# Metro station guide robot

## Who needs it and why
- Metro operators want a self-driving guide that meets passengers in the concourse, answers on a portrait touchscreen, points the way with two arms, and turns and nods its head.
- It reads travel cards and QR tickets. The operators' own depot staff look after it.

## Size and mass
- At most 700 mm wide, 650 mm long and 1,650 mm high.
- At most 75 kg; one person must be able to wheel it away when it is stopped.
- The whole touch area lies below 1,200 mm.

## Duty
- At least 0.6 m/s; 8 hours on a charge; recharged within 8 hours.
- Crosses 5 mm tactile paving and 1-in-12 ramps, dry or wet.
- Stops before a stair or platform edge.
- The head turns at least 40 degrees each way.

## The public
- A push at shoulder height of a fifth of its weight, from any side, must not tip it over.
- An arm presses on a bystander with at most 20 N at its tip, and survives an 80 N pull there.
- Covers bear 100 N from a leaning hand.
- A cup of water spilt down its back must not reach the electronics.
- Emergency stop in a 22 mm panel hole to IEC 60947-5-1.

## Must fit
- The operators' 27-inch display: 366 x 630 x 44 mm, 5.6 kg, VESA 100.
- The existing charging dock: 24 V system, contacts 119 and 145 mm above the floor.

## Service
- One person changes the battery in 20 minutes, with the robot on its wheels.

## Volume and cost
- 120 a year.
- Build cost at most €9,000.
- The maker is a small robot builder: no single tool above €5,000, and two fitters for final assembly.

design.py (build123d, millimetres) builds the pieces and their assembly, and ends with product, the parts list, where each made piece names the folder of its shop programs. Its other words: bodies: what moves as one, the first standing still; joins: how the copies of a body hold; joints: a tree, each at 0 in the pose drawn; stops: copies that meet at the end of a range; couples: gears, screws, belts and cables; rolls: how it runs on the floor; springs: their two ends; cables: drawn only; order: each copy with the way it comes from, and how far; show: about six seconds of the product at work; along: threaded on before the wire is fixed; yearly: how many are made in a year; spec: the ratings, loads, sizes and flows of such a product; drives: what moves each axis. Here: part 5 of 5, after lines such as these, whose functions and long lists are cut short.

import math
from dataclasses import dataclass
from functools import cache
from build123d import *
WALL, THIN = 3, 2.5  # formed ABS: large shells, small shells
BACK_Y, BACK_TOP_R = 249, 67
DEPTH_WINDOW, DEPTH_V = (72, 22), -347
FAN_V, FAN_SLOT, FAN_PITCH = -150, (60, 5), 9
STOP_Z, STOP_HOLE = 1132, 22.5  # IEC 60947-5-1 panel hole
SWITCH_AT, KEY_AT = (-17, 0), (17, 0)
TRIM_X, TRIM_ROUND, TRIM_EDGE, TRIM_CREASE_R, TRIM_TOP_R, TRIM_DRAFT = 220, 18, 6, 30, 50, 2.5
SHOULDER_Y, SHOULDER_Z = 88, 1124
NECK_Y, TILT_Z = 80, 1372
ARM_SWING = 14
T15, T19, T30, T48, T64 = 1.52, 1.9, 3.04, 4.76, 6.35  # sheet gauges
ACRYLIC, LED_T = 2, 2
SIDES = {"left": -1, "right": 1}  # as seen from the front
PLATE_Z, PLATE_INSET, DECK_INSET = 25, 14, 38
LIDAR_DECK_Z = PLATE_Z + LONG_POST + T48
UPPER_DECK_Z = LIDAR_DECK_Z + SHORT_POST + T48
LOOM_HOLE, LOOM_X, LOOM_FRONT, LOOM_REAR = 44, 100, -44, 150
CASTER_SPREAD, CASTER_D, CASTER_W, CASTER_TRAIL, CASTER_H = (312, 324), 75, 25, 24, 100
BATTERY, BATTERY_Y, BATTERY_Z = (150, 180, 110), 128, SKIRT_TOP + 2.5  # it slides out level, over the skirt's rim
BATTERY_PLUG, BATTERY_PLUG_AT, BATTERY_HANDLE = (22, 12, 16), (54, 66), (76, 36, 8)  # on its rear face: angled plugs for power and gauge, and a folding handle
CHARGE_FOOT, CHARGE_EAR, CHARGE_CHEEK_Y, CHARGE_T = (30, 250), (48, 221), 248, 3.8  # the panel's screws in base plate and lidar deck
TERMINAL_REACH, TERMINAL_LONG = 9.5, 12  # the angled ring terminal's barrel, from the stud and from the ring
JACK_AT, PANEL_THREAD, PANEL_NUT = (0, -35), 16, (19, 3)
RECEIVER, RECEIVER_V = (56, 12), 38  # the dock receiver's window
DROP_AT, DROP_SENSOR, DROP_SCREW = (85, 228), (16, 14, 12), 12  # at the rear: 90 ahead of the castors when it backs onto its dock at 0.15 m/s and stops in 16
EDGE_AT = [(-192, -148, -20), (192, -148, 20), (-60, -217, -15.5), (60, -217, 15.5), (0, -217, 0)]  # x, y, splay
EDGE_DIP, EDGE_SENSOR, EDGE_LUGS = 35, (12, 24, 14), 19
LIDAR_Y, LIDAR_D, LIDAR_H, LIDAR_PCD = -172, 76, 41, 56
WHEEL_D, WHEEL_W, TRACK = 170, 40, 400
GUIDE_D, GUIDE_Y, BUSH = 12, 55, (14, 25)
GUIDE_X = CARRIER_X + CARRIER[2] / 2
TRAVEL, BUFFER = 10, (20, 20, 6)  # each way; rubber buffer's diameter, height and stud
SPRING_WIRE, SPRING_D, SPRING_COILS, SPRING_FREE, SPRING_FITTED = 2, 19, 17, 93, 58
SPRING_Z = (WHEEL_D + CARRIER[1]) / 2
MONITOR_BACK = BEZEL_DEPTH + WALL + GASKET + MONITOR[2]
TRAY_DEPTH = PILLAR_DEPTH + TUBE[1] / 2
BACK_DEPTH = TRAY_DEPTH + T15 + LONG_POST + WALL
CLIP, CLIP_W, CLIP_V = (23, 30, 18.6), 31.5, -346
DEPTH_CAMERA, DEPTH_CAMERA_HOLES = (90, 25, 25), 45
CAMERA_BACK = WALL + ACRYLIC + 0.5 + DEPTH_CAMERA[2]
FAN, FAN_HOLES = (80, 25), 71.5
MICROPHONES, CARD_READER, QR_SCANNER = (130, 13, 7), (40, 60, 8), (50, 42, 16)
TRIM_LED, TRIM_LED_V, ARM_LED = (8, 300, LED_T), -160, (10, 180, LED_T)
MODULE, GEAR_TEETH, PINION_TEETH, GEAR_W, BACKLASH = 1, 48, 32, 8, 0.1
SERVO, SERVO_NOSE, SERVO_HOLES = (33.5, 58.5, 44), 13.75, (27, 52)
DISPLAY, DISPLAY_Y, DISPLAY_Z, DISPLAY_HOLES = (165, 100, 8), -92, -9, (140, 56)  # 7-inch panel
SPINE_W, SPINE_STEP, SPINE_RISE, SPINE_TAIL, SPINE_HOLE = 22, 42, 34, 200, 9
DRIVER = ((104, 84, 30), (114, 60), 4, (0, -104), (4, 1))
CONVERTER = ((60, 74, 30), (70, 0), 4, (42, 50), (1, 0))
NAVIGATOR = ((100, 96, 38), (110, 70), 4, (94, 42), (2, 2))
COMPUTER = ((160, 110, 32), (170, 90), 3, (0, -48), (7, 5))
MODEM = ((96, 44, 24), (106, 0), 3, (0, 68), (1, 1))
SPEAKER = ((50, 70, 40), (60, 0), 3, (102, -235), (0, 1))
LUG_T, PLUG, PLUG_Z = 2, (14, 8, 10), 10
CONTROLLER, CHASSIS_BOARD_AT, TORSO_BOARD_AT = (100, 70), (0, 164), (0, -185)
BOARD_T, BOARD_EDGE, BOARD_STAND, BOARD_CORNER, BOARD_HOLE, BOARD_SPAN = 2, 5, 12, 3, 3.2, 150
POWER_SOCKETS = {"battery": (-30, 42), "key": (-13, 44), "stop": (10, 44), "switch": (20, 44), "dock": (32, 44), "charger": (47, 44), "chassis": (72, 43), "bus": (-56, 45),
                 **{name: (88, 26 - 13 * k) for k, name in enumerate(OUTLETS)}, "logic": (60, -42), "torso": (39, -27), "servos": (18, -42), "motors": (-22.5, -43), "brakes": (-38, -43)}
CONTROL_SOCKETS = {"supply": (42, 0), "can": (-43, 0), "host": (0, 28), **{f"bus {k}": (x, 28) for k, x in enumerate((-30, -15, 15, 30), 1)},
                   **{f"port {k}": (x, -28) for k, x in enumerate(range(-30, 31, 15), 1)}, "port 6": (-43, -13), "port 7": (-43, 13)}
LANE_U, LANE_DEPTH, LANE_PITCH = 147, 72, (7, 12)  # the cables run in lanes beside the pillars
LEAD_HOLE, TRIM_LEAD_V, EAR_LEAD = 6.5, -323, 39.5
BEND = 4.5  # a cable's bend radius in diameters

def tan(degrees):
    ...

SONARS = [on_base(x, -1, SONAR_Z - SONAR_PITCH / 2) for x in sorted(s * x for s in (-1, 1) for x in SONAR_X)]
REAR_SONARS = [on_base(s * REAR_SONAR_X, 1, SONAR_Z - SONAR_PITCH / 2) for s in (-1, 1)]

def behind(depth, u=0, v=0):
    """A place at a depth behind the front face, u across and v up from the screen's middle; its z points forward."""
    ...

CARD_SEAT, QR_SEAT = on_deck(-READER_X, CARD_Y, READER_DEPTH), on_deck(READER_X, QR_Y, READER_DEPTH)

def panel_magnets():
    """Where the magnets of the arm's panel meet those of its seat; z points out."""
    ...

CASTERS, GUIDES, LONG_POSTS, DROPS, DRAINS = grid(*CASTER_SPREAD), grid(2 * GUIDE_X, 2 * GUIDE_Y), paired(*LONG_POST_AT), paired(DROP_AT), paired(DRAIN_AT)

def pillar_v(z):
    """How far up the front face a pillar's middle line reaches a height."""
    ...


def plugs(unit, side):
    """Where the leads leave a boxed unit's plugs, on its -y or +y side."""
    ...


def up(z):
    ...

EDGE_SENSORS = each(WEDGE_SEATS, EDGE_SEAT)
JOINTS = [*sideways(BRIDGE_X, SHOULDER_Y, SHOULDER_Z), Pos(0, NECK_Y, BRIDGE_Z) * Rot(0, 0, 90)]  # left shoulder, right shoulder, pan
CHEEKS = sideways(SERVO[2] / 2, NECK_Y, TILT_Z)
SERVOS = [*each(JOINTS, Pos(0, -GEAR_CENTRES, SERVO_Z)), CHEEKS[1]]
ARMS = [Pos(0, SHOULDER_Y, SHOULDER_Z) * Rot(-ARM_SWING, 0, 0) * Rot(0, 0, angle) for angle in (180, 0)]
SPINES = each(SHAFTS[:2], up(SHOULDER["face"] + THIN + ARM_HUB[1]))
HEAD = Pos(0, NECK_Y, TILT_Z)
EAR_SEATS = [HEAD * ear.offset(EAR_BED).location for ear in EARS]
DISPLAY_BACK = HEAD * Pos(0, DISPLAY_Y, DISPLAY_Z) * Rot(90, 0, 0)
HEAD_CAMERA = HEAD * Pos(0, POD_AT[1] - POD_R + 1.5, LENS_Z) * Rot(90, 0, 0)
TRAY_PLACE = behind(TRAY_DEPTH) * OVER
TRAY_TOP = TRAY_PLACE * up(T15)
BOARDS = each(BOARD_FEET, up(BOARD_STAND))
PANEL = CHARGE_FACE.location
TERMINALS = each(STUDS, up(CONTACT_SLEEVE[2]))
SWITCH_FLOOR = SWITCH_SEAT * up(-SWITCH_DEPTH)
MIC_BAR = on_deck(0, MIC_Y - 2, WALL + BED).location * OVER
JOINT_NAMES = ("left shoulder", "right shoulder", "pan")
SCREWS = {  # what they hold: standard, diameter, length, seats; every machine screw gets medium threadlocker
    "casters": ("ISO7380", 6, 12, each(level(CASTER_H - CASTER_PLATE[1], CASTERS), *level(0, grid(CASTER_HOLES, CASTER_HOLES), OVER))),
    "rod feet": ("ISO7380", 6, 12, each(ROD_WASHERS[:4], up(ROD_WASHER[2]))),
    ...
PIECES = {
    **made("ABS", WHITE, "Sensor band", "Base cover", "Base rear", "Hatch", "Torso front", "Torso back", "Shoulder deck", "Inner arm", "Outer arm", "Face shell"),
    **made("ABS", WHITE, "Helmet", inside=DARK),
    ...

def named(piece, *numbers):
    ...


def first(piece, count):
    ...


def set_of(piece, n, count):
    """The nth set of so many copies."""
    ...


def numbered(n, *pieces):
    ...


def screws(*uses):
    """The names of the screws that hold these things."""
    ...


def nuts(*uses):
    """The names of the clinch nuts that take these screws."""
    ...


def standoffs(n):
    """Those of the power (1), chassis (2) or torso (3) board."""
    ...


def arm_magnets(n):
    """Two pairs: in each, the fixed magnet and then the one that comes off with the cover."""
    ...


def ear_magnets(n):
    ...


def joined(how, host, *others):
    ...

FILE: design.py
def way(place, sign=1):
    return [round(sign * v, 6) for v in Plane(place).z_dir]

def put(names, come_from=None, travel=60):
    step = {"put": [names] if isinstance(names, str) else names}
    return {**step, "from": list(come_from), "travel": travel} if come_from else step


def fasten(*uses, clear=2):
    """A step for each direction from which these screws are driven."""
    steps = []
    for use in uses:
        *_, length, seats = SCREWS[use]
        ways = [way(seat) for seat in seats]
        steps += [put([name for name, other in zip(screws(use), ways) if other == one], one, length + clear) for k, one in enumerate(ways) if one not in ways[:k]]
    return steps


def unit(name, steps, come_from, travel):
    """A group that is built aside and then put in."""
    return [{"group": name, "steps": steps}, put("@" + name, come_from, travel)]


def bearing(kind, n):
    return numbered(n, f"{kind} bearing outer", f"{kind} bearing inner")


ABOVE, BELOW, FRONT, REAR, ACROSS = [0, 0, 1], [0, 0, -1], [0, -1, 0], [0, 1, 0], [1, 0, 0]
FORE, AFT = way(behind(0)), way(behind(0), -1)
GEARED = [("left shoulder", "Shoulder", 1, "left arm"), ("right shoulder", "Shoulder", 2, "right arm"), ("pan", "Pan", 1, "neck")]  # joint, its pieces, their number, what it moves
HANDS = [(n, side, s) for n, (side, s) in enumerate(SIDES.items(), 1)]
CLEATS = [name for n in (1, 2) for name in numbered(n, "Middle cleat", "Upper cleat", "Top cleat")]
COVER_FIXINGS = numbered(1, "Left cover block", "Right cover block", "Left cover rib", "Right cover rib")

BODIES = {"base": ["Base plate-1"]}
JOINS = [
    *joined("weld", "Base plate-1", *first("Caster bracket", 4), "Battery tray-1"),  # MIG
    *[join for pillar in first("Pillar", 2) for join in joined("weld", pillar, *first("Crossbar", 2), *numbered(1, "Frame foot", "Screen plate", "Boss plate", "Shoulder bridge"))],  # MIG
    *[join for n, plate in enumerate(numbered(1, "Upper deck", "Lidar deck", "Electronics tray"), 1) for join in joined("press", plate, *standoffs(n))],
    *joined("press", "Upper deck-1", *first("Dowel", 2)),
    *joined("weld", "Upper deck-1", *first("Weld nut", 8)),  # projection welds
    # clinch nuts and standoffs are locked by the sheet flowing into their groove, rivet nuts by their bulge: "press"
    *[join for n in range(1, 5) for join in joined("press", f"Caster bracket-{n}", *set_of("Clinch nut M6", n, 4))],
    *[join for n in (1, 2) for join in joined("press", f"Pillar-{n}", *set_of("Rivet nut", 3 - n, 2))],
    *joined("press", "Shoulder bridge-1", *nuts(*JOINT_NAMES)),
    *joined("press", "Electronics tray-1", *nuts("tray units")),
    *joined("press", "Head bracket-1", *nuts("head plate")),
    *joined("press", "Head plate-1", *nuts("helmet")),
    *[join for n in (1, 2) for join in joined("press", f"Charge contact-{n}", *set_of("Contact stud", n, 2))],
    *[[*numbered(n, "Battery pad", "Battery strap"), "glue"] for n in (1, 2)],
    *joined("glue", "Lidar deck-1", *named("Battery pad", 3, 4)),
    ["Main switch-1", "Switch well-1", "snap"],
    *joined("glue", "Torso back-1", *numbered(1, "Switch well", "Left gutter", "Right gutter")),
    ["Left gutter-1", "Right gutter-1", "glue"],
    ["Dock receiver-1", "Charge panel-1", "glue"],
    *joined("glue", "Sensor band-1", *first("Shell foot", 4), *first("Ultrasonic module", 6)),
    *joined("glue", "Base rear-1", *first("Rear foot", 4), *named("Ultrasonic module", 7, 8), "Hatch rail-1"),
    *joined("glue", "Base cover-1", *COVER_FIXINGS),
    *joined("glue", "Torso front-1", *first("Front boss", 4), *CLEATS, *numbered(1, "Camera cradle", "Depth window", "Depth bezel", "Screen gasket")),
    *joined("glue", "Shoulder deck-1", *first("Deck rib", 2), *first("Top cleat", 2), *numbered(1, "Torso front", "Microphone bar", "Card pad", "QR bezel")),
    *joined("glue", "QR bezel-1", "QR window-1", "QR scanner-1"),
    ["Card reader-1", "Card pad-1", "glue"],
    ["Neck block-1", "Neck plinth-1", "glue"],
    *joined("glue", "Face shell-1", *first("Face block", 2), *numbered(1, "Neck cup", "Visor", "Nape panel", "Visor seat", "Nape seat")),
    ["Visor-1", "Visor seat-1", "glue"], ["Nape panel-1", "Nape seat-1", "glue"],
    *joined("glue", "Helmet-1", *first("Helmet block", 2), "Head camera-1"),
    *joined("glue", "Crown-1", *first("Crown rib", 2)),
    *joined("magnet", "Head plate-1", *set_of("Magnet", 1, 4)),  # about 60 N against a crown of 1.5 N
    ["Idler bearing outer-1", "Head bracket-1", "press"],
    *[["Neck shutter-1", cheek, "snap"] for cheek in first("Neck cheek", 2)],
]
for n, side, s in HANDS:
    BODIES[f"{side} carrier"] = [*numbered(n, "Wheel carrier", "Gearmotor"), *set_of("Guide bush", n, 4), *set_of("Wheel bearing outer", n, 2), *set_of("Wheel spacer", n, 2), *screws(f"{side} motor")]
    BODIES[f"{side} wheel"] = [*numbered(n, "Drive wheel", "Wheel axle", "Axle circlip", "Gearmotor shaft"), *set_of("Wheel bearing inner", n, 2), *screws(f"{side} wheel")]
    BODIES[f"{side} arm"] = [*numbered(n, "Inner arm", "Outer arm", "Arm liner", "Arm light", "Arm panel", "Arm hub", "Arm spine", "Arm grommet", "Arm LED strip"), *screws(f"{side} arm"),
                             *numbered(n, "Panel seat", "Liner seat", "Shoulder sleeve", "Clutch nut"), *arm_magnets(n),
                             *[name for piece in ("Clutch plate", "Friction washer", "Disc spring") for name in set_of(piece, n, 2)]]
    JOINS += joined("press", f"Wheel carrier-{n}", *set_of("Guide bush", n, 4))
    JOINS += joined("glue", f"Pillar-{n}", *set_of("Wire saddle", n, 3)) + joined("weld", f"Pillar-{n}", f"Cleat plate-{n}")
    JOINS += [join for rib in set_of("Shoulder rib", n, 2) for join in joined("weld", rib, "Shoulder bridge-1", f"Shoulder gusset-{n}")]
    JOINS += joined("weld", f"Shoulder gusset-{n}", f"Pillar-{n}", "Crossbar-2", "Shoulder bridge-1") + joined("press", f"{side.title()} gutter-1", f"Drain hose-{n}")
    JOINS += joined("glue", f"Crown rib-{n}", *set_of("Magnet", n, 2))
    JOINS += [[f"Magnet-{4 + n}", f"Trim clip-{n}", "glue"], [f"Magnet-{6 + n}", "Torso front-1", "glue"], [f"Magnet-{4 + n}", f"Magnet-{6 + n}", "magnet"]]
    JOINS += joined("glue", f"{side.title()} trim-1", *numbered(n, "Trim clip", "Trim light"))
    JOINS += [[*numbered(n, a, b), "glue"] for a, b in (("Trim LED strip", "Trim light"), ("Outer arm", "Inner arm"), ("Arm liner", "Inner arm"), ("Arm hub", "Inner arm"), ("Arm light", "Outer arm"),
                                                        ("Liner seat", "Inner arm"), ("Arm liner", "Liner seat"), ("Outer arm", "Liner seat"), ("Panel seat", "Outer arm"), ("Arm light", "Panel seat"),
                                                        ("Arm LED strip", "Arm spine"), ("Ear LED ring", "Ear"), ("Ear light", "Ear"))]
    JOINS += [[tab, host, "glue"] for tab in set_of("Light tab", n, 2) for host in (f"{side.title()} trim-1", f"Trim light-{n}")]
    for magnets, seat, cover in ((arm_magnets(n), f"Panel seat-{n}", f"Arm panel-{n}"), (ear_magnets(n), "Face shell-1", f"Ear-{n}")):
        JOINS += joined("glue", seat, *magnets[::2]) + joined("glue", cover, *magnets[1::2]) + [[*magnets[:2], "magnet"], [*magnets[2:], "magnet"]]
for n in range(1, 5):
    BODIES[f"caster fork {n}"], BODIES[f"caster wheel {n}"] = [f"Caster fork-{n}"], [f"Caster wheel-{n}"]
BODIES["neck"] = [*first("Neck cheek", 2), "Servo-4", *numbered(1, "Idler pin", "Idler bearing inner", "Pan key", "Pan shaft circlip", "Neck shutter"), *screws("tilt servo", "cheeks", "idler")]
BODIES["head"] = [*numbered(1, "Head bracket", "Head plate", "Horn spacer", "Idler bearing outer", "Face display", "Face shell", "Neck cup", "Visor", "Nape panel", "Helmet", "Head camera", "Crown"), "Servo horn-4",
                  *nuts("head plate", "helmet"), *first("Crown rib", 2), *set_of("Magnet", 1, 4), *ear_magnets(1), *ear_magnets(2), "Visor seat-1", "Nape seat-1",
                  *[name for n in (1, 2) for name in numbered(n, "Face block", "Helmet block", "Ear", "Ear LED ring", "Ear light")], *screws("tilt horn", "head plate", "display", "face", "helmet")]
for k, (joint, kind, n, body) in enumerate(GEARED, 1):
    BODIES[body] = [*numbered(n, f"{kind} shaft", f"{kind} gear"), *set_of(f"{kind} bearing inner", n, 2), f"Stop pin-{k}", *BODIES[body]]
    BODIES[f"{joint} pinion"] = [*numbered(k, "Pinion", "Servo horn"), *screws(f"{joint} pinion")]
    JOINS += joined("press", f"Servo plate-{k}", *set_of("Servo standoff", k, 4)) + joined("press", f"{kind} shaft-{n}", f"Stop pin-{k}") + joined("press", "Shoulder bridge-1", f"Pinion bush-{k}")


def drive_steps(n, side, s):
    out, inward, bushes = [s, 0, 0], [-s, 0, 0], set_of("Guide bush", n, 4)
    return unit(f"{side} drive", [
        put(f"Wheel carrier-{n}"), put(bushes[::2], BELOW), put(bushes[1::2], ABOVE),
        put(bearing("Wheel", 2 * n), inward), put(f"Wheel spacer-{2 * n}", inward), put(bearing("Wheel", 2 * n - 1), inward),
        put(f"Wheel axle-{n}", out), put(f"Axle circlip-{n}", inward), put(f"Wheel spacer-{2 * n - 1}", inward),
        put(numbered(n, "Gearmotor", "Gearmotor shaft"), inward), *fasten(f"{side} motor"), put(f"Drive wheel-{n}", out), *fasten(f"{side} wheel")], ABOVE, 200)


def strap_steps(n, name):
    return [*unit(name, [put(f"Battery strap-{n}"), put(f"Battery pad-{n}", (REAR, FRONT)[n - 1])], (FRONT, REAR)[n - 1], 40), *fasten(name)]


def gear_steps(kind, n, inward):
    """The pan gear goes on its key; a shoulder gear goes between the plates of its clutch."""
    if kind == "Pan":
        return [{**put("Pan key-1"), "path": [[0, 6, 0], [0, 0, -40], [0, 200, 0]]}, put("Pan gear-1", inward, 40), put("Pan shaft circlip-1", inward, 20)]
    plates, washers, springs = (set_of(piece, n, 2) for piece in ("Clutch plate", "Friction washer", "Disc spring"))
    return [put(name, inward, 55) for name in (plates[0], washers[0], f"Shoulder gear-{n}", washers[1], plates[1], *springs, f"Clutch nut-{n}")]


def joint_steps(k, joint, kind, n):
    out, inward = way(JOINTS[k - 1]), way(JOINTS[k - 1], -1)
    return [
        *unit(f"{joint} bearings", [put(f"{kind} housing-{n}"), put(bearing(kind, 2 * n), inward), put(f"{kind} spacer-{n}", inward),
                                    *[put(f"Shoulder sleeve-{n}", inward)] * (kind == "Shoulder"), put(bearing(kind, 2 * n - 1), inward), put(f"{kind} circlip-{n}", inward)], out, 40),
        *fasten(f"{joint} housing"), *unit(f"{joint} shaft", [put(f"{kind} shaft-{n}"), put(f"Stop pin-{k}", out, 20)], out, 90),
        put(f"Pinion bush-{k}", inward, 40), *gear_steps(kind, n, inward),
        *unit(f"{joint} servo", [put(f"Servo plate-{k}"), put(set_of("Servo standoff", k, 4), inward, 25), put(numbered(k, "Servo", "Servo horn"), inward), *fasten(f"{joint} servo"),
                                 put(f"Pinion-{k}", out), *fasten(f"{joint} pinion")], inward, 30),
        *fasten(f"{joint} stands")]


def side_steps(n, side, s):
    out, inward = [s, 0, 0], [-s, 0, 0]
    return [
        put(f"Magnet-{6 + n}", out, 10), *unit(f"{side} trim", [put(f"{side.title()} trim-1"), put([f"Trim clip-{n}", *set_of("Light tab", n, 2)], inward), put(f"Magnet-{4 + n}", inward)], out, 80),
        *unit(f"{side} trim light", [put(f"Trim light-{n}"), put(f"Trim LED strip-{n}", inward)], out, 30),
        put(f"Shoulder ring-{n}", out, 80), put(screws("rings")[2 * n - 2:2 * n], out),
        *unit(f"{side} arm", [put(f"Inner arm-{n}"), put(f"Liner seat-{n}", out), put(f"Arm liner-{n}", inward),
                              *(put(name, out) for name in numbered(n, "Arm hub", "Arm spine", "Arm grommet", "Arm LED strip")),
                              *unit(f"{side} outer arm", [put(f"Outer arm-{n}"), put(f"Panel seat-{n}", inward), put(f"Arm light-{n}", out),
                                                          *(put(name, way(ARMS[n - 1] * at), 10) for name, at in zip(arm_magnets(n)[::2], panel_magnets()))], out, 60)], out, 60),
        *fasten(f"{side} arm"), *unit(f"{side} arm panel", [put(f"Arm panel-{n}"), put(arm_magnets(n)[1::2], inward)], out, 60)]


def ear_steps(n, side, s):
    out, inward = way(EAR_SEATS[n - 1]), way(EAR_SEATS[n - 1], -1)
    return [put(ear_magnets(n)[::2], out, 10),
            *unit(f"{side} ear", [put(f"Ear-{n}"), put(ear_magnets(n)[1::2], inward), *(put(name, out) for name in numbered(n, "Ear LED ring", "Ear light"))], out, 30)]


# Service, with the robot on its wheels
#   key switch on the torso's back: cuts the drives and lifts the brakes, so that it is wheeled by hand
#   hatch, 2 screws: fuses, power board, navigation computer, chassis board
#   then base rear, 4 screws with a 300 mm driver; charge panel, 4 screws; rear strap, 2 screws; 2 plugs: the battery slides straight out by its handle
#   then a gearmotor's 4 screws, by a hex key through the battery's bay: it is drawn 34 inward, lifted and taken out the same way
#   after hatch and base rear, 2 hoses and the torso back, 4 screws: fan, stop button, tray, shoulder and pan servos, clutch nuts
#   arm panel, on magnets: the light's plug and the arm's 4 screws; trims and ears, on magnets: their plugs, and the tilt screws
#   crown, on magnets: helmet, then camera, face display and tilt servo
ORDER = [
    put("Base plate-1"), put("Battery tray-1", ABOVE),
    *[step for n in range(1, 5) for step in unit(f"caster bracket {n}", [put(f"Caster bracket-{n}"), put(set_of("Clinch nut M6", n, 4), ABOVE)], ABOVE, 60)],
    *[put(numbered(n, "Caster plate", "Caster fork", "Caster wheel"), BELOW, 100) for n in range(1, 5)], *fasten("casters"),
    put([*first("Guide rod", 4), *first("Long post", 4), *first("Buffer", 2), *first("Drop sensor", 2), "Motor driver-1"], ABOVE),
    put(set_of("Rod washer", 1, 4), BELOW), *fasten("rod feet", "post feet", "drop sensors", "driver"), *strap_steps(1, "front strap"),
    *[step for hand in HANDS for step in drive_steps(*hand)], put(first("Suspension spring", 4), ABOVE, 80),
    put(first("Washer M12", 4), ABOVE), *[put(set_of("Rod clip", n, 2), [-s, 0, 0], 30) for n, _, s in HANDS],
    *unit("lidar deck", [put("Lidar deck-1"), put([*standoffs(2), *first("Stop post", 2), *first("Grommet", 3), *named("Battery pad", 3, 4)], BELOW), *fasten("stop posts"), put(named("Buffer", 3, 4), BELOW),
                         put([*first("Short post", 4), *first("Converter", 2), *first("Slot wall", 2), "Lidar-1", "Controller board-1"], ABOVE),
                         *fasten("short posts", "converters", "slot walls", "lidar", "chassis board")], ABOVE, 80),
    put(set_of("Rod washer", 2, 4), ABOVE), *fasten("rod heads", "post heads"),
    *unit("upper deck", [put("Upper deck-1"), put(first("Weld nut", 8), BELOW), put([*standoffs(1), *named("Grommet", 4, 5, 6, 7)], BELOW),
                         put([*first("Dowel", 2), *first("Sensor wedge", len(EDGE_AT)), "Power board-1", "Navigation computer-1"], ABOVE), *fasten("power board", "navigator", "wedges"),
                         put(first("Edge sensor", len(EDGE_AT)), ABOVE), *fasten("edge sensors")], ABOVE, 60),
    *fasten("upper deck"), put("Battery-1", REAR, 260), *strap_steps(2, "rear strap"),
    *unit("charge panel", [put("Charge panel-1"), *[step for n in (1, 2) for step in unit(f"contact {n}", [put(f"Charge contact-{n}"), put(set_of("Contact stud", n, 2), REAR, 20)], REAR, 30)],
                           put(first("Contact sleeve", 4), FRONT), put([*first("Ring terminal", 2), *named("Washer M4", 9, 10)], FRONT), put(first("Conical washer", 4), FRONT),
                           put(first("Nut M4", 4), FRONT), put("Charge socket-1", REAR), put(["Socket nut-1", "Dock receiver-1"], FRONT)], ABOVE, 170),
    put(set_of("Washer M4", 1, 4), ABOVE, 10), *fasten("charge panel"),
    *unit("frame", [put("Frame foot-1"), put(first("Pillar", 2), ABOVE), put(first("Crossbar", 2), AFT), put(["Screen plate-1", "Boss plate-1", *first("Cleat plate", 2)], FORE),
                    put(first("Shoulder gusset", 2), REAR), put(first("Shoulder rib", 4), ABOVE),
                    *unit("bridge", [put("Shoulder bridge-1"), *(put(nuts(name), way(at, -1), 5) for name, at in zip(JOINT_NAMES, JOINTS))], ABOVE, 160), put(first("Rivet nut", 4), AFT)], ABOVE, 100),
    *fasten("frame"), put(named("Short post", 5, 6), REAR), *fasten("bridge posts"), *[put(set_of("Wire saddle", n, 3), [s, 0, 0]) for n, _, s in HANDS],
    *[step for k, (joint, kind, n, _) in enumerate(GEARED, 1) for step in joint_steps(k, joint, kind, n)],
    put("Touchscreen-1", FORE), *fasten("screen"),
    *unit("torso front", [put("Torso front-1"), put([*first("Front boss", 4), *CLEATS[:-1]], AFT), put(CLEATS[-1], AFT), put("Shoulder deck-1", way(MIC_BAR, -1)),
                          put(first("Deck rib", 2), BELOW), put(["Depth window-1", "Screen gasket-1"], AFT), put("Depth bezel-1", FORE),
                          *unit("depth camera", [put("Camera cradle-1"), put("Depth camera-1", FORE), *fasten("depth camera")], AFT, 60),
                          put("Microphone bar-1", way(MIC_BAR)), put(["Card pad-1", "QR bezel-1", "Neck plinth-1"], ABOVE),
                          put("Neck block-1", FRONT), put("QR window-1", way(QR_SEAT.location)), put(["Card reader-1", "QR scanner-1"], BELOW), *fasten("plinth")], FORE, 300),
    put([*set_of("Wide washer M4", 1, 4), *first("Cleat washer", 6)], AFT, 10), *fasten("front", "cleats"), put(set_of("Wide washer M4", 2, 4), BELOW, 10), *fasten("deck"),
    *unit("tray", [put("Electronics tray-1"), put(standoffs(3) + nuts("tray units"), FORE),
                   put([*named("Long post", 5, 6), *first("Speaker", 2), "Interface computer-1", "Modem-1", "Controller board-2"], AFT), *fasten("tray posts", "tray units", "torso board")], AFT, 200),
    *fasten("tray"),
    *unit("neck", [put(["Servo-4", "Servo horn-4"]), put("Neck cheek-1", way(CHEEKS[0])), put("Neck cheek-2", ACROSS), *fasten("tilt servo"), put("Horn spacer-1", ACROSS)], ABOVE, 80),
    *fasten("cheeks"),
    *unit("head", [put("Head bracket-1"), put(nuts("head plate"), BELOW), put(bearing("Idler", 1), way(CHEEKS[0])), *unit("head plate", [put("Head plate-1"), put(nuts("helmet"), BELOW)], ABOVE, 60), *fasten("head plate"),
                   put("Face display-1", FRONT), *fasten("display"),
                   *unit("face", [put("Face shell-1"), *({**put(f"Face block-{n}"), "path": [[-20 * s, 0, 0], [0, 0, 60]]} for n, _, s in HANDS),
                                  put("Neck cup-1", ABOVE, 160), put("Visor seat-1", REAR, 20), put("Nape seat-1", FRONT, 20), put("Neck shutter-1", ABOVE, 160)], BELOW, 120), *fasten("face")], ABOVE, 170),
    put("Idler pin-1", way(CHEEKS[0]), 20), *fasten("idler", "tilt horn"), put("Visor-1", FRONT), put("Nape panel-1", REAR),
    *[step for hand in HANDS for step in ear_steps(*hand)],
    *unit("helmet", [put("Helmet-1"), put(first("Helmet block", 2), BELOW), put("Head camera-1", REAR, 30)], ABOVE, 120), *fasten("helmet"),
    *unit("crown", [put("Crown-1"), put(first("Crown rib", 2), BELOW), put(set_of("Magnet", 1, 4), BELOW)], ABOVE, 120),
    *unit("torso back", [put("Torso back-1"), put("Fan-1", FORE), *fasten("fan"), put(first("Lock nut M4", 4), FORE, 15), put("Stop button-1", REAR), put("Stop button nut-1", FRONT),
                         put("Left gutter-1", BELOW), put("Right gutter-1", BELOW),
                         put("Switch well-1", AFT), put(["Main switch-1", "Brake release switch-1"], AFT), put("Socket nut-2", FORE)], REAR, 400),
    put(set_of("Washer M6", 1, 2), AFT), put(set_of("Washer M6", 2, 2), REAR), *fasten("back"), put(first("Drain hose", 2), BELOW, 310),
    *unit("base cover", [put("Base cover-1"), put(COVER_FIXINGS, BELOW)], FRONT, 320), *fasten("cover"),
    *unit("sensor band", [put("Sensor band-1"), *(put(name, way(at.location, -1), 15) for name, at in zip(first("Ultrasonic module", 6), SONARS)), put(first("Shell foot", 4), BELOW)], FRONT, 300),
    put("Skirt-1", BELOW, 80), put([*first("Skid", 6), *first("Nose skid", 2)], BELOW), *fasten("nose", "band", "skirt"),
    {"group": "base rear", "steps": [put("Base rear-1"), put(first("Rear foot", 4), BELOW), put(set_of("Washer M4", 2, 4), ABOVE, 90), put("Hatch rail-1", FRONT),
                                     *(put(f"Ultrasonic module-{n}", way(at.location, -1), 15) for n, at in enumerate(REAR_SONARS, 7))]},
    {**put("@base rear"), "path": [[0, 8, 0], [0, 0, 44], [0, 300, 0]]},  # off the charge panel, over the skirt's rim and away
    *fasten("base rear", clear=300), put("Hatch-1", REAR, 220), *fasten("hatch"),
    *[step for hand in HANDS for step in side_steps(*hand)],
]


# ======== Cables
POWER, DATA, SIGNAL, RETURN = "#c0281e plastic", "#2a62c8 plastic", "#8a8d90 plastic", "black rubber"


def cable(d, finish, *way):
    """A cable from corner to corner, rounded at each; the name of a body hands the corners after it to that body."""
    corners, body = [], "base"
    for item in way:
        if isinstance(item, str):
            body = item
        else:
            corners.append((body, Vector(item)))
    legs = [b - a for (_, a), (_, b) in zip(corners, corners[1:])]
    reach = [0, *(BEND * d * tan(a.get_angle(b) / 2) for a, b in zip(legs, legs[1:])), 0]
    room = [min(1, (leg.length - 0.5) / (reach[k] + reach[k + 1] or 1)) for k, leg in enumerate(legs)]
    through = [(*corners[0], legs[0])]
    for k, (body, at) in enumerate(corners[1:-1], 1):
        through += [(body, at + leg.normalized() * sign * reach[k] * min(room[k - 1:k + 1]), leg) for sign, leg in zip((-1, 1), legs[k - 1:k + 1])]
    return {"d": d, "finish": finish, "through": [[body, [round(v, 4) for v in at], [round(v, 6) for v in leg.normalized()]] for body, at, leg in [*through, (*corners[-1], legs[-1])]]}


def run(start, *moves, frame=Location()):
    """Corners from a start: each move gives the coordinates, in a frame, that change."""
    at = dict(zip("xyz", (frame.inverse() * Pos(start)).position))
    return [Vector(start)] + [(frame * Pos(*(at := {**at, **move}).values())).position for move in moves]


def to(**coordinates):
    return coordinates


def plug(unit, place, side, k=0, mirror=1):
    return (place * Pos(mirror * unit[3][0], unit[3][1]) * Pos(plugs(unit, side)[k])).position


def socket(board, name, rise):
    """The two corners by which a lead comes down on a socket of the power (0), chassis (1) or torso (2) board."""
    at = (CONTROL_SOCKETS if board else POWER_SOCKETS)[name]
    return [(BOARDS[board] * Pos(*at, z)).position for z in (rise, BOARD_T)]


def on_tray(start, *moves):
    """As run(), seen from behind the torso: x to the right, y up the face, z rearward from the tray."""
    return run(start, *moves, frame=TRAY_PLACE)


def lane(side, k):
    return to(x=-side * (LANE_U + k % 4 * LANE_PITCH[0]), z=LANE_DEPTH + k // 4 * LANE_PITCH[1] - TRAY_DEPTH)


def riser(name, rise, side, k, *moves):
    """From the power board up a lane."""
    foot = (TRAY_PLACE * Pos(lane(side, k)["x"], pillar_v(BOARDS[0].position.Z + rise), lane(side, k)["z"])).position
    return [*socket(0, name, rise)[::-1], (foot.X, LOOM_FRONT - 24, foot.Z), *on_tray(foot, *moves)]


def branch(name, rise, side, k, *moves):
    """From the torso board into a lane."""
    top, pin = socket(2, name, rise)
    return [pin, *on_tray(top, to(x=lane(side, k)["x"]), lane(side, k), *moves)]


def servo_tail(k, out=0):
    return (SERVOS[k] * Pos(0, SERVO_NOSE - SERVO[1] - out, -SERVO[2] / 2)).position


def sonar_back(k, y):
    return [((SONARS + REAR_SONARS)[k].location * Pos(0, y, z)).position for z in (-WALL - 11, -WALL - 28)]


def panel_back(at, depth):
    return (PANEL * Pos(*at, -depth)).position


def battery_plug(side):
    return Vector(side * (BATTERY_PLUG_AT[0] + BATTERY_PLUG[0] / 2), BATTERY_Y + (BATTERY[1] + BATTERY_PLUG[1]) / 2, BATTERY_Z + BATTERY_PLUG_AT[1])


def switch_lead(at, deep, name, rise):
    """From a switch on the back, down in front of the gutter and under it to the power board."""
    root, clear = ((SWITCH_FLOOR * Pos(*at, -z)).position for z in (deep, 58))
    return [root, *run(clear, to(z=BOARDS[0].position.Z + rise)), *socket(0, name, rise)]


def edge_lead(k, *moves):
    root, clear = ((EDGE_SENSORS[k] * Pos(0, y, EDGE_SENSOR[2] / 2)).position for y in (EDGE_SENSOR[1] / 2, 36))
    return [root, *run(clear, *moves)]


FLOOR, LIDAR_DECK, UPPER = up(PLATE_Z), up(LIDAR_DECK_Z), up(UPPER_DECK_Z)
CABLES = [
    # battery and its gauge, charging, main switch and brake release
    cable(7, POWER, *run(battery_plug(-1), to(x=-LOOM_X - 2), to(y=LOOM_REAR - 2), to(z=300)), *socket(0, "battery", 53)),
    cable(3.5, DATA, *run(battery_plug(1), to(x=LOOM_X + 13), to(y=LOOM_REAR + 2), to(z=240), to(y=206), to(x=0)), *socket(1, "bus 1", 48)),
    *[cable(3, colour, *run((terminal * Pos(-TERMINAL_REACH, 0, TERMINAL_LONG)).position, to(y=242), to(x=x), to(y=LOOM_REAR + 10), to(z=z)), *socket(0, "dock", z - 247))
      for colour, terminal, x, z in zip((POWER, RETURN), TERMINALS[1::2], (-LOOM_X, -LOOM_X - 8), (282, 286))],
    cable(5, POWER, *run(panel_back(JACK_AT, 20), to(y=235), to(x=-LOOM_X + 9, z=118), to(y=LOOM_REAR + 9), to(z=292)), *socket(0, "charger", 45)),
    cable(3.5, SIGNAL, *switch_lead(SWITCH_AT, 17.1, "switch", 46)),
    cable(4, SIGNAL, *switch_lead(KEY_AT, 20, "key", 50)),
    # converters, computers and boards
    *[cable(6, POWER, *run(plug(CONVERTER, LIDAR_DECK, -1, mirror=s), to(y=LOOM_FRONT - 10), to(z=287)), *socket(0, name, 40)) for s, name in ((-1, "servos"), (1, "logic"))],
    cable(4, POWER, *run(plug(NAVIGATOR, UPPER, 1, 0), to(y=118), to(z=290)), *socket(0, "navigator", 43)),
    cable(5, POWER, *socket(0, "chassis", 38)[::-1], *socket(1, "supply", 93)),
    cable(3.5, DATA, *socket(0, "bus", 62)[::-1], *socket(1, "bus 2", 117)),
    cable(3.5, DATA, *run(plug(NAVIGATOR, UPPER, 1, 1), to(y=192)), *socket(1, "host", 57.5)),
    cable(4, DATA, *run((0, LIDAR_Y + LIDAR_D / 2, LIDAR_DECK_Z + 8), to(y=-100), to(x=LOOM_X), to(y=LOOM_FRONT - 10), to(z=UPPER_DECK_Z + PLUG_Z), to(x=119, y=-26)), plug(NAVIGATOR, UPPER, -1, 1)),
    # wheel drives
    cable(6, POWER, *run(plug(DRIVER, FLOOR, -1, 0), to(y=-184), to(x=-52, z=110), to(x=-LOOM_X + 5.5, y=LOOM_FRONT - 10), to(z=287)), *socket(0, "motors", 40)),
    cable(3.5, DATA, *run(plug(DRIVER, FLOOR, -1, 3), to(y=-174), to(x=52, z=130), to(x=LOOM_X - 10, y=-90), to(y=LOOM_REAR + 8), to(z=232)), *socket(1, "can", 40)),
    *[cable(6, RETURN, *run(plug(DRIVER, FLOOR, -1, n), to(y=-186), to(z=150), to(y=-150)), f"{side} carrier", (s * 16, -84, 140), (s * 16, -64, WHEEL_D / 2), (s * 16, -25, WHEEL_D / 2)) for n, side, s in HANDS],
    cable(3.5, POWER, *run(plug(DRIVER, FLOOR, 1), to(y=-36), to(x=-LOOM_X - 8, y=LOOM_FRONT), to(z=280)), *socket(0, "brakes", 33)),
    # drop and edge sensors, and the chains of ultrasonic modules; the rear chain ends at the dock receiver
    *[cable(3, SIGNAL, *run((x, y, PLATE_Z + DROP_SENSOR[2]), to(z=114), to(x=math.copysign(LOOM_X + 6, x), y=LOOM_REAR - 12), to(z=214)), *socket(1, f"port {port}", 22)) for (x, y), port in zip(DROPS, (1, 5))],
    *[cable(3, SIGNAL, *edge_lead(n - 1, to(x=s * 168, y=LOOM_FRONT + 10), to(x=s * (LOOM_X + 6)), to(z=212), to(y=100), to(x=s * 30, y=106, z=220)), *socket(1, f"port {port}", 28))
      for (n, _, s), port in zip(HANDS, (2, 4))],
    *[cable(3, SIGNAL, *edge_lead(k, to(x=x, y=LOOM_FRONT + 2), to(z=225), to(y=104)), *socket(1, f"port {port}", 33))
      for k, x, port in ((2, -CONVERTER[3][0] - 10, 7), (3, CONVERTER[3][0] - 10, 3), (4, 10 - CONVERTER[3][0], 6))],
    cable(3.5, SIGNAL, sonar_back(7, 9)[0], *run(sonar_back(7, 9)[1], to(x=LOOM_X + 8, y=LOOM_REAR + 11), to(z=228)), *socket(1, "bus 3", 36)),
    cable(3.5, SIGNAL, *sonar_back(7, -9), (0, 236, 156), *sonar_back(6, -9)[::-1]),
    cable(3.5, SIGNAL, *sonar_back(6, 9), *(panel_back((RECEIVER[0] / 2 - 8, RECEIVER_V), CHARGE_T + deep) for deep in (34, 12))),
    cable(3.5, SIGNAL, sonar_back(5, 9)[0], *run(sonar_back(5, 9)[1], to(x=LOOM_X - 5, y=-100), to(y=LOOM_REAR + 12), to(z=222)), *socket(1, "bus 4", 30)),
    *[cable(3.5, SIGNAL, *sonar_back(k + 1, -9), *sonar_back(k, 9)[::-1]) for k in range(5)],
    # up the pillars
    cable(6, POWER, *riser("torso", 62, -1, 0, to(y=TORSO_BOARD_AT[1]), to(z=56)), *socket(2, "supply", 43)),
    cable(4, POWER, *riser("computer", 70, -1, 1, to(y=-134), to(z=48), to(x=45.7), to(z=T15 + PLUG_Z)), plug(COMPUTER, TRAY_TOP, -1, 5)),
    cable(4, POWER, *riser("screen", 56, -1, 6, to(y=-270), to(z=MONITOR_BACK - TRAY_DEPTH))),
    cable(4, SIGNAL, *riser("stop", 66, -1, 2, to(y=165)), (0, BACK_Y - 31, 1040), (0, BACK_Y - 31, STOP_Z - 10.5)),
    cable(3, POWER, *riser("modem", 50, 1, 3, to(y=166), to(z=48), to(x=0, y=110), to(z=T15 + PLUG_Z)), plug(MODEM, TRAY_TOP, 1)),
    cable(4.5, DATA, *run(plug(NAVIGATOR, UPPER, -1, 0), to(y=-36), to(z=300), to(x=LANE_U, y=LOOM_FRONT - 24)),
          *on_tray(plug(COMPUTER, TRAY_TOP, -1, 1), to(y=-134), to(z=54), to(x=lane(1, 0)["x"]), lane(1, 0), to(y=pillar_v(300)))[::-1]),
    # from the interface computer
    cable(5, DATA, plug(COMPUTER, TRAY_TOP, 1, 2), plug(MODEM, TRAY_TOP, -1)),
    cable(5, DATA, *on_tray(plug(COMPUTER, TRAY_TOP, -1, 2), to(y=-141), to(z=62), to(x=-176), to(z=MONITOR_BACK - TRAY_DEPTH))),
    cable(2.5, DATA, *on_tray(plug(COMPUTER, TRAY_TOP, -1, 3), to(y=-128), to(z=42)), *socket(2, "host", 30)),
    cable(4, DATA, *on_tray(plug(COMPUTER, TRAY_TOP, -1, 4), to(y=-134), to(z=70), to(y=-240), to(y=-385, z=14), to(z=CAMERA_BACK - 12 - TRAY_DEPTH), to(y=DEPTH_V - DEPTH_CAMERA[1] / 2))),
    *[cable(2.5, SIGNAL, *on_tray(plug(COMPUTER, TRAY_TOP, -1, k), to(y=-130), to(x=s * SPEAKER[3][0], y=-172)), plug(SPEAKER, TRAY_TOP, 1, mirror=s)) for s, k in ((-1, 0), (1, 6))],
    *[cable(3, DATA, *on_tray(plug(COMPUTER, TRAY_TOP, 1, k), to(y=30), to(y=60, z=20), to(y=160), to(x=-seat.origin.X, y=200, z=8)), *(seat.offset(-deep - out).origin for out in (22, 0)))
      for k, seat, deep in ((4, CARD_SEAT, CARD_READER[2]), (0, QR_SEAT, QR_SCANNER[2]))],
    cable(3, DATA, *on_tray(plug(COMPUTER, TRAY_TOP, 1, 1), to(y=24), to(y=42, z=31), to(y=225)), (32, 16, 1146), (32, -42, 1146), (MIC_BAR * Pos(-32, 0, MICROPHONES[2])).position),
    # from the torso board
    cable(2.5, SIGNAL, *socket(2, "port 3", 131)[::-1], behind(BACK_DEPTH - WALL - 13.5, 0, FAN_V - FAN[0] / 2).position),
    *[cable(3.5, RETURN, *branch(f"bus {bus}", 28, s, 4, to(y=165)), servo_tail(n - 1, 45), servo_tail(n - 1)) for (n, _, s), bus in zip(HANDS, (4, 1))],
    cable(3.5, RETURN, *branch("bus 2", 35, 1, 5, to(y=220)), servo_tail(2, 20) - Vector(0, 40, 40), servo_tail(2, 20), servo_tail(2)),
    *[cable(2.5, SIGNAL, *branch(f"port {port}", 38, s, 7, to(x=-s * 176, y=TRIM_LEAD_V), to(z=CLIP_W - TRAY_DEPTH), to(x=-s * (TRIM_X - THIN - LED_T - 1.5)), to(y=TRIM_LED_V - TRIM_LED[1] / 2 + 0.5)))
      for s, port in ((-1, 5), (1, 1))],
    # through the hollow shafts
    *[cable(2.5, SIGNAL, *branch(f"port {port}", 44, s, 6, to(y=160), to(y=180, z=40)), (s * 104, SHOULDER_Y + 6, 1000), (s * 104, SHOULDER_Y, SHOULDER_Z), f"{side} arm",
            *((SPINES[n - 1] * Pos(0, y, SPINE_RISE + LED_T + 1.5)).position for y in (0, (ARM_LED[1] - SPINE_TAIL - 1) / 2 - SPINE_STEP))) for (n, side, s), port in zip(HANDS, (4, 2))],
    cable(3.5, RETURN, *branch("bus 3", 35, -1, 5, to(y=212), to(y=235, z=24)), (0, NECK_Y + 5, 1070), "neck", (0, NECK_Y + 5, servo_tail(3).Z)),
    cable(5, DATA, *on_tray(plug(COMPUTER, TRAY_TOP, 1, 3), to(y=27), to(y=44, z=33), to(y=200)), (0, NECK_Y - 4, 1080), "neck", (0, NECK_Y - 4, 1278), (0, NECK_Y - 34, 1305),
          "head", *run(DISPLAY_BACK.position, to(y=NECK_Y - 32))[::-1]),
    cable(3, POWER, *riser("face", 82, -1, 3, to(y=218), to(y=243, z=20)), (-6, NECK_Y, 1078), "neck", (-6, NECK_Y, 1274), (-6, NECK_Y - 34, 1305),
          "head", *run((DISPLAY_BACK * Pos(-6, 0)).position, to(y=NECK_Y - 32))[::-1]),
    # in the head, from the display's hub
    cable(3, DATA, "head", *run((HEAD_CAMERA * up(-22)).position, to(y=NECK_Y - 55), to(z=TILT_Z + 3), to(y=NECK_Y + DISPLAY_Y))),
    *[cable(2.5, SIGNAL, "head", *run((EAR_SEATS[n - 1] * Pos(0, -EAR_LEAD)).position, to(x=s * 90), to(x=s * 34, y=NECK_Y - 66, z=TILT_Z + DISPLAY_Z), to(y=NECK_Y + DISPLAY_Y)))
      for n, _, s in HANDS],
]


# ======== Product
def hinge(name, on, moves, at, axis, limits=None):
    return {"name": name, "type": "hinge", "on": on, "moves": moves, "at": list(at), "axis": axis, **({"range": limits} if limits else {})}


FORWARD = [-1, 0, 0]  # about this axis an arm swings forward
SHOULDER_RANGE = [-15 - ARM_SWING, 45 - ARM_SWING]
GEAR_RATIO = GEAR_TEETH / PINION_TEETH

product = {
    "name": "Metro station guide robot",
    "yearly": 120,
    "pieces": PIECES,
    "bodies": BODIES,
    "joins": JOINS,

    "joints": [
        *[{"name": f"{side} suspension", "type": "slide", "on": "base", "moves": f"{side} carrier", "at": [s * GUIDE_X, GUIDE_Y, WHEEL_D / 2], "axis": ABOVE,
           "range": [-TRAVEL, TRAVEL]} for n, side, s in HANDS],  # a wheel drops only where the floor does
        *[hinge(f"{side} wheel", f"{side} carrier", f"{side} wheel", (s * GUIDE_X, 0, WHEEL_D / 2), ACROSS) for n, side, s in HANDS],
        *[hinge(f"caster swivel {n}", "base", f"caster fork {n}", (x, y, CASTER_H - 11), ABOVE) for n, (x, y) in enumerate(CASTERS, 1)],
        *[hinge(f"caster wheel {n}", f"caster fork {n}", f"caster wheel {n}", (x, y + CASTER_TRAIL, CASTER_D / 2), ACROSS) for n, (x, y) in enumerate(CASTERS, 1)],
        *[hinge(f"{side} shoulder", "base", f"{side} arm", JOINTS[n - 1].position, FORWARD, SHOULDER_RANGE) for n, side, s in HANDS],
        hinge("pan", "base", "neck", JOINTS[2].position, ABOVE, [-45, 45]),
        hinge("tilt", "neck", "head", HEAD.position, ACROSS, [-15, 15]),
        *[hinge(f"{joint} pinion", "base", f"{joint} pinion", servo.position, axis) for joint, servo, axis in zip(JOINT_NAMES, SERVOS, (FORWARD, FORWARD, ABOVE))],
    ],
    # The ranges of shoulders, pan and tilt are the controller's; the stop pins and the cheeks' tops lie beyond them, so only the buffers are listed
    "stops": [{"joint": f"{side} suspension", "at": at, "between": [f"Wheel carrier-{n}", f"Buffer-{n + more}"]} for n, side, s in HANDS for at, more in ((-TRAVEL, 0), (TRAVEL, 2))],
    "springs": [{"copy": f"Suspension spring-{n}", "from": [f"{'left' if x < 0 else 'right'} carrier", [x, y, SPRING_Z]], "to": ["base", [x, y, SPRING_Z + SPRING_FITTED]]}
                for n, (x, y) in enumerate(GUIDES, 1)],
    "couples": [{"follows": f"{joint} pinion", "drive": joint, "ratio": -GEAR_RATIO, "between": [f"Pinion-{k}", f"{kind} gear-{n}"]} for k, (joint, kind, n, _) in enumerate(GEARED, 1)],
    "drives": [
        # 0.191 N m x 30 x 0.75; 100 rpm is 0.89 m/s, held to 0.7
        *[{"joint": f"{side} wheel", "by": numbered(n, "Gearmotor", "Gearmotor shaft"), "rated": 4.3, "peak": 8.6, "speed": 470, "brake": True} for n, side, s in HANDS],
        # 2.1 N m x 1.5 x 0.95; the peak is the servo's current limit
        *[{"joint": joint, "by": numbered(k, "Servo", "Servo horn"), "rated": 3, "peak": 5, "speed": speed} for k, (joint, speed) in enumerate(zip(JOINT_NAMES, (45, 45, 60)), 1)],
        {"joint": "tilt", "by": numbered(4, "Servo", "Servo horn"), "rated": 2, "peak": 3.5, "speed": 45},
    ],
    "rolls": {"along": FRONT, "wheels": [[f"{side} wheel", f"Drive wheel-{n}"] for n, side, s in HANDS] + [[f"caster wheel {n}", f"Caster wheel-{n}"] for n in range(1, 5)]},
    # Rails, all from the power board
    #   24 V main    battery 24 V 40 Ah, fuse 20 A; 4 A on average, 12 A with all at rated load, 21.4 A for half a second.
    #                Logic 80 W, driver and servos at rest 6 W, motors and brakes 35 W for a quarter of the time: 95 W, for 9 h on the usable 864 Wh
    #   24 V charge  dock contacts or charge socket, each through a diode, fuse 10 A; 7 A, which puts back a shift's 32 Ah in 7 h with the screen dark
    #   24 V control main rail, fuse 0.5 A, main switch: the relays' coils and the board's supervisor, which sheds all loads with a tenth of the charge left
    #   24 V drives  main rail through relays K2 and K3 in series (30 A each, precharged); 18.3 A peak. Each coil has its own NC contact of the stop button;
    #                the precharge has a relay of its own, K4, whose coil shares K3's stop contact. The supervisor reads the relays back,
    #                and closes K4, then K3, only after a reset and with no charging cord in
    #   24 V wheels  drives rail, fuse 10 A, XT30; 7.6 A rated, 15 A for half a second
    #   24 V release main rail, fuse 2 A, key switch, to the driver's brake release input; 0.6 A, whatever the main switch and the stop button do
    #   12 V servos  drives rail, fuse 5 A, Converter-1 (10 A), fuse 7 A, then 2 A at each bus socket; 2.4 A rated, 6 A peak
    #   12 V logic   main rail, relay K1 (16 A), fuse 7.5 A, Converter-2 (10 A); 5.6 A, with a fuse each for both computers, touch screen, modem, face display and both controllers
    #   12 V ports   logic rail, fuse 1.5 A on each controller; 0.5 A
    #   5 V USB      the computers' ports, 1.5 A in all; 3.3 V from the regulator on each board, 60 mA
    # Driver or input, and cable
    #   wheel motors, encoders, brakes  Motor driver (CAN to Controller board-1); a 6 mm hybrid lead each, looped for the suspension
    #   shoulder, pan and tilt servos   with their encoders on bus 1 to 4 of Controller board-2; 3.5 mm, the tilt's through the pan shaft
    #   stop button, main switch        "stop" and "switch" of the power board; 4 mm up the left pillar, 3.5 mm up the back
    #   brake release switch            "key" of the power board, 4 mm; from "brakes" to the Motor driver, 3.5 mm
    #   battery gauge, supervisor       bus 1 and 2 of Controller board-1, 3.5 mm
    #   lidar                           Navigation computer, 4 mm; that has Ethernet up the right pillar and a serial lead to Controller board-1
    #   ultrasonic modules              the front six chained on bus 4 of Controller board-1, the rear two and the dock receiver on bus 3; 3.5 mm
    #   drop and edge sensors           ports 1 and 5, and 2 to 4, 6 and 7, of Controller board-1, 3 mm
    #   fan, trim and arm lights        ports 3, 1 and 5, 2 and 4 of Controller board-2; 2.5 mm with a plug at each end, the arms' through the shoulder shafts
    #   touch screen, depth camera, microphones, card reader, QR scanner, modem, speakers  Interface computer, a lead each; the modem's 12 V up the right pillar, 3 mm
    #   face display                    Interface computer, 5 mm, and its 12 V, 3 mm, both through the pan shaft; its hub serves the head camera and the ear lights
    "cables": CABLES,
    "order": ORDER,
    "show": [
        {"move": {"roll": 500}, "seconds": 1.3},
        {"move": {"tilt": 14, "left shoulder": 15, "right shoulder": 15}, "seconds": 0.7},
        {"move": {"tilt": -8, "pan": 42, "right shoulder": 31, "left shoulder": -25}, "seconds": 1},
        {"move": {"pan": -42, "right shoulder": -25, "left shoulder": 31}, "seconds": 1.6},
        {"move": {"pan": 0, "tilt": 0, "right shoulder": 0, "left shoulder": 0}, "seconds": 0.8},
        {"move": {"roll": 900}, "seconds": 1},
    ],
    "spec": {
        "grams": 58000,
        "size": [618, 560, 1495],
        "volts": 24,
        "watts": 95,
        "run_hours": 8,
        "mates": [["Screen plate-1", "VESA 100"]],
    },
}
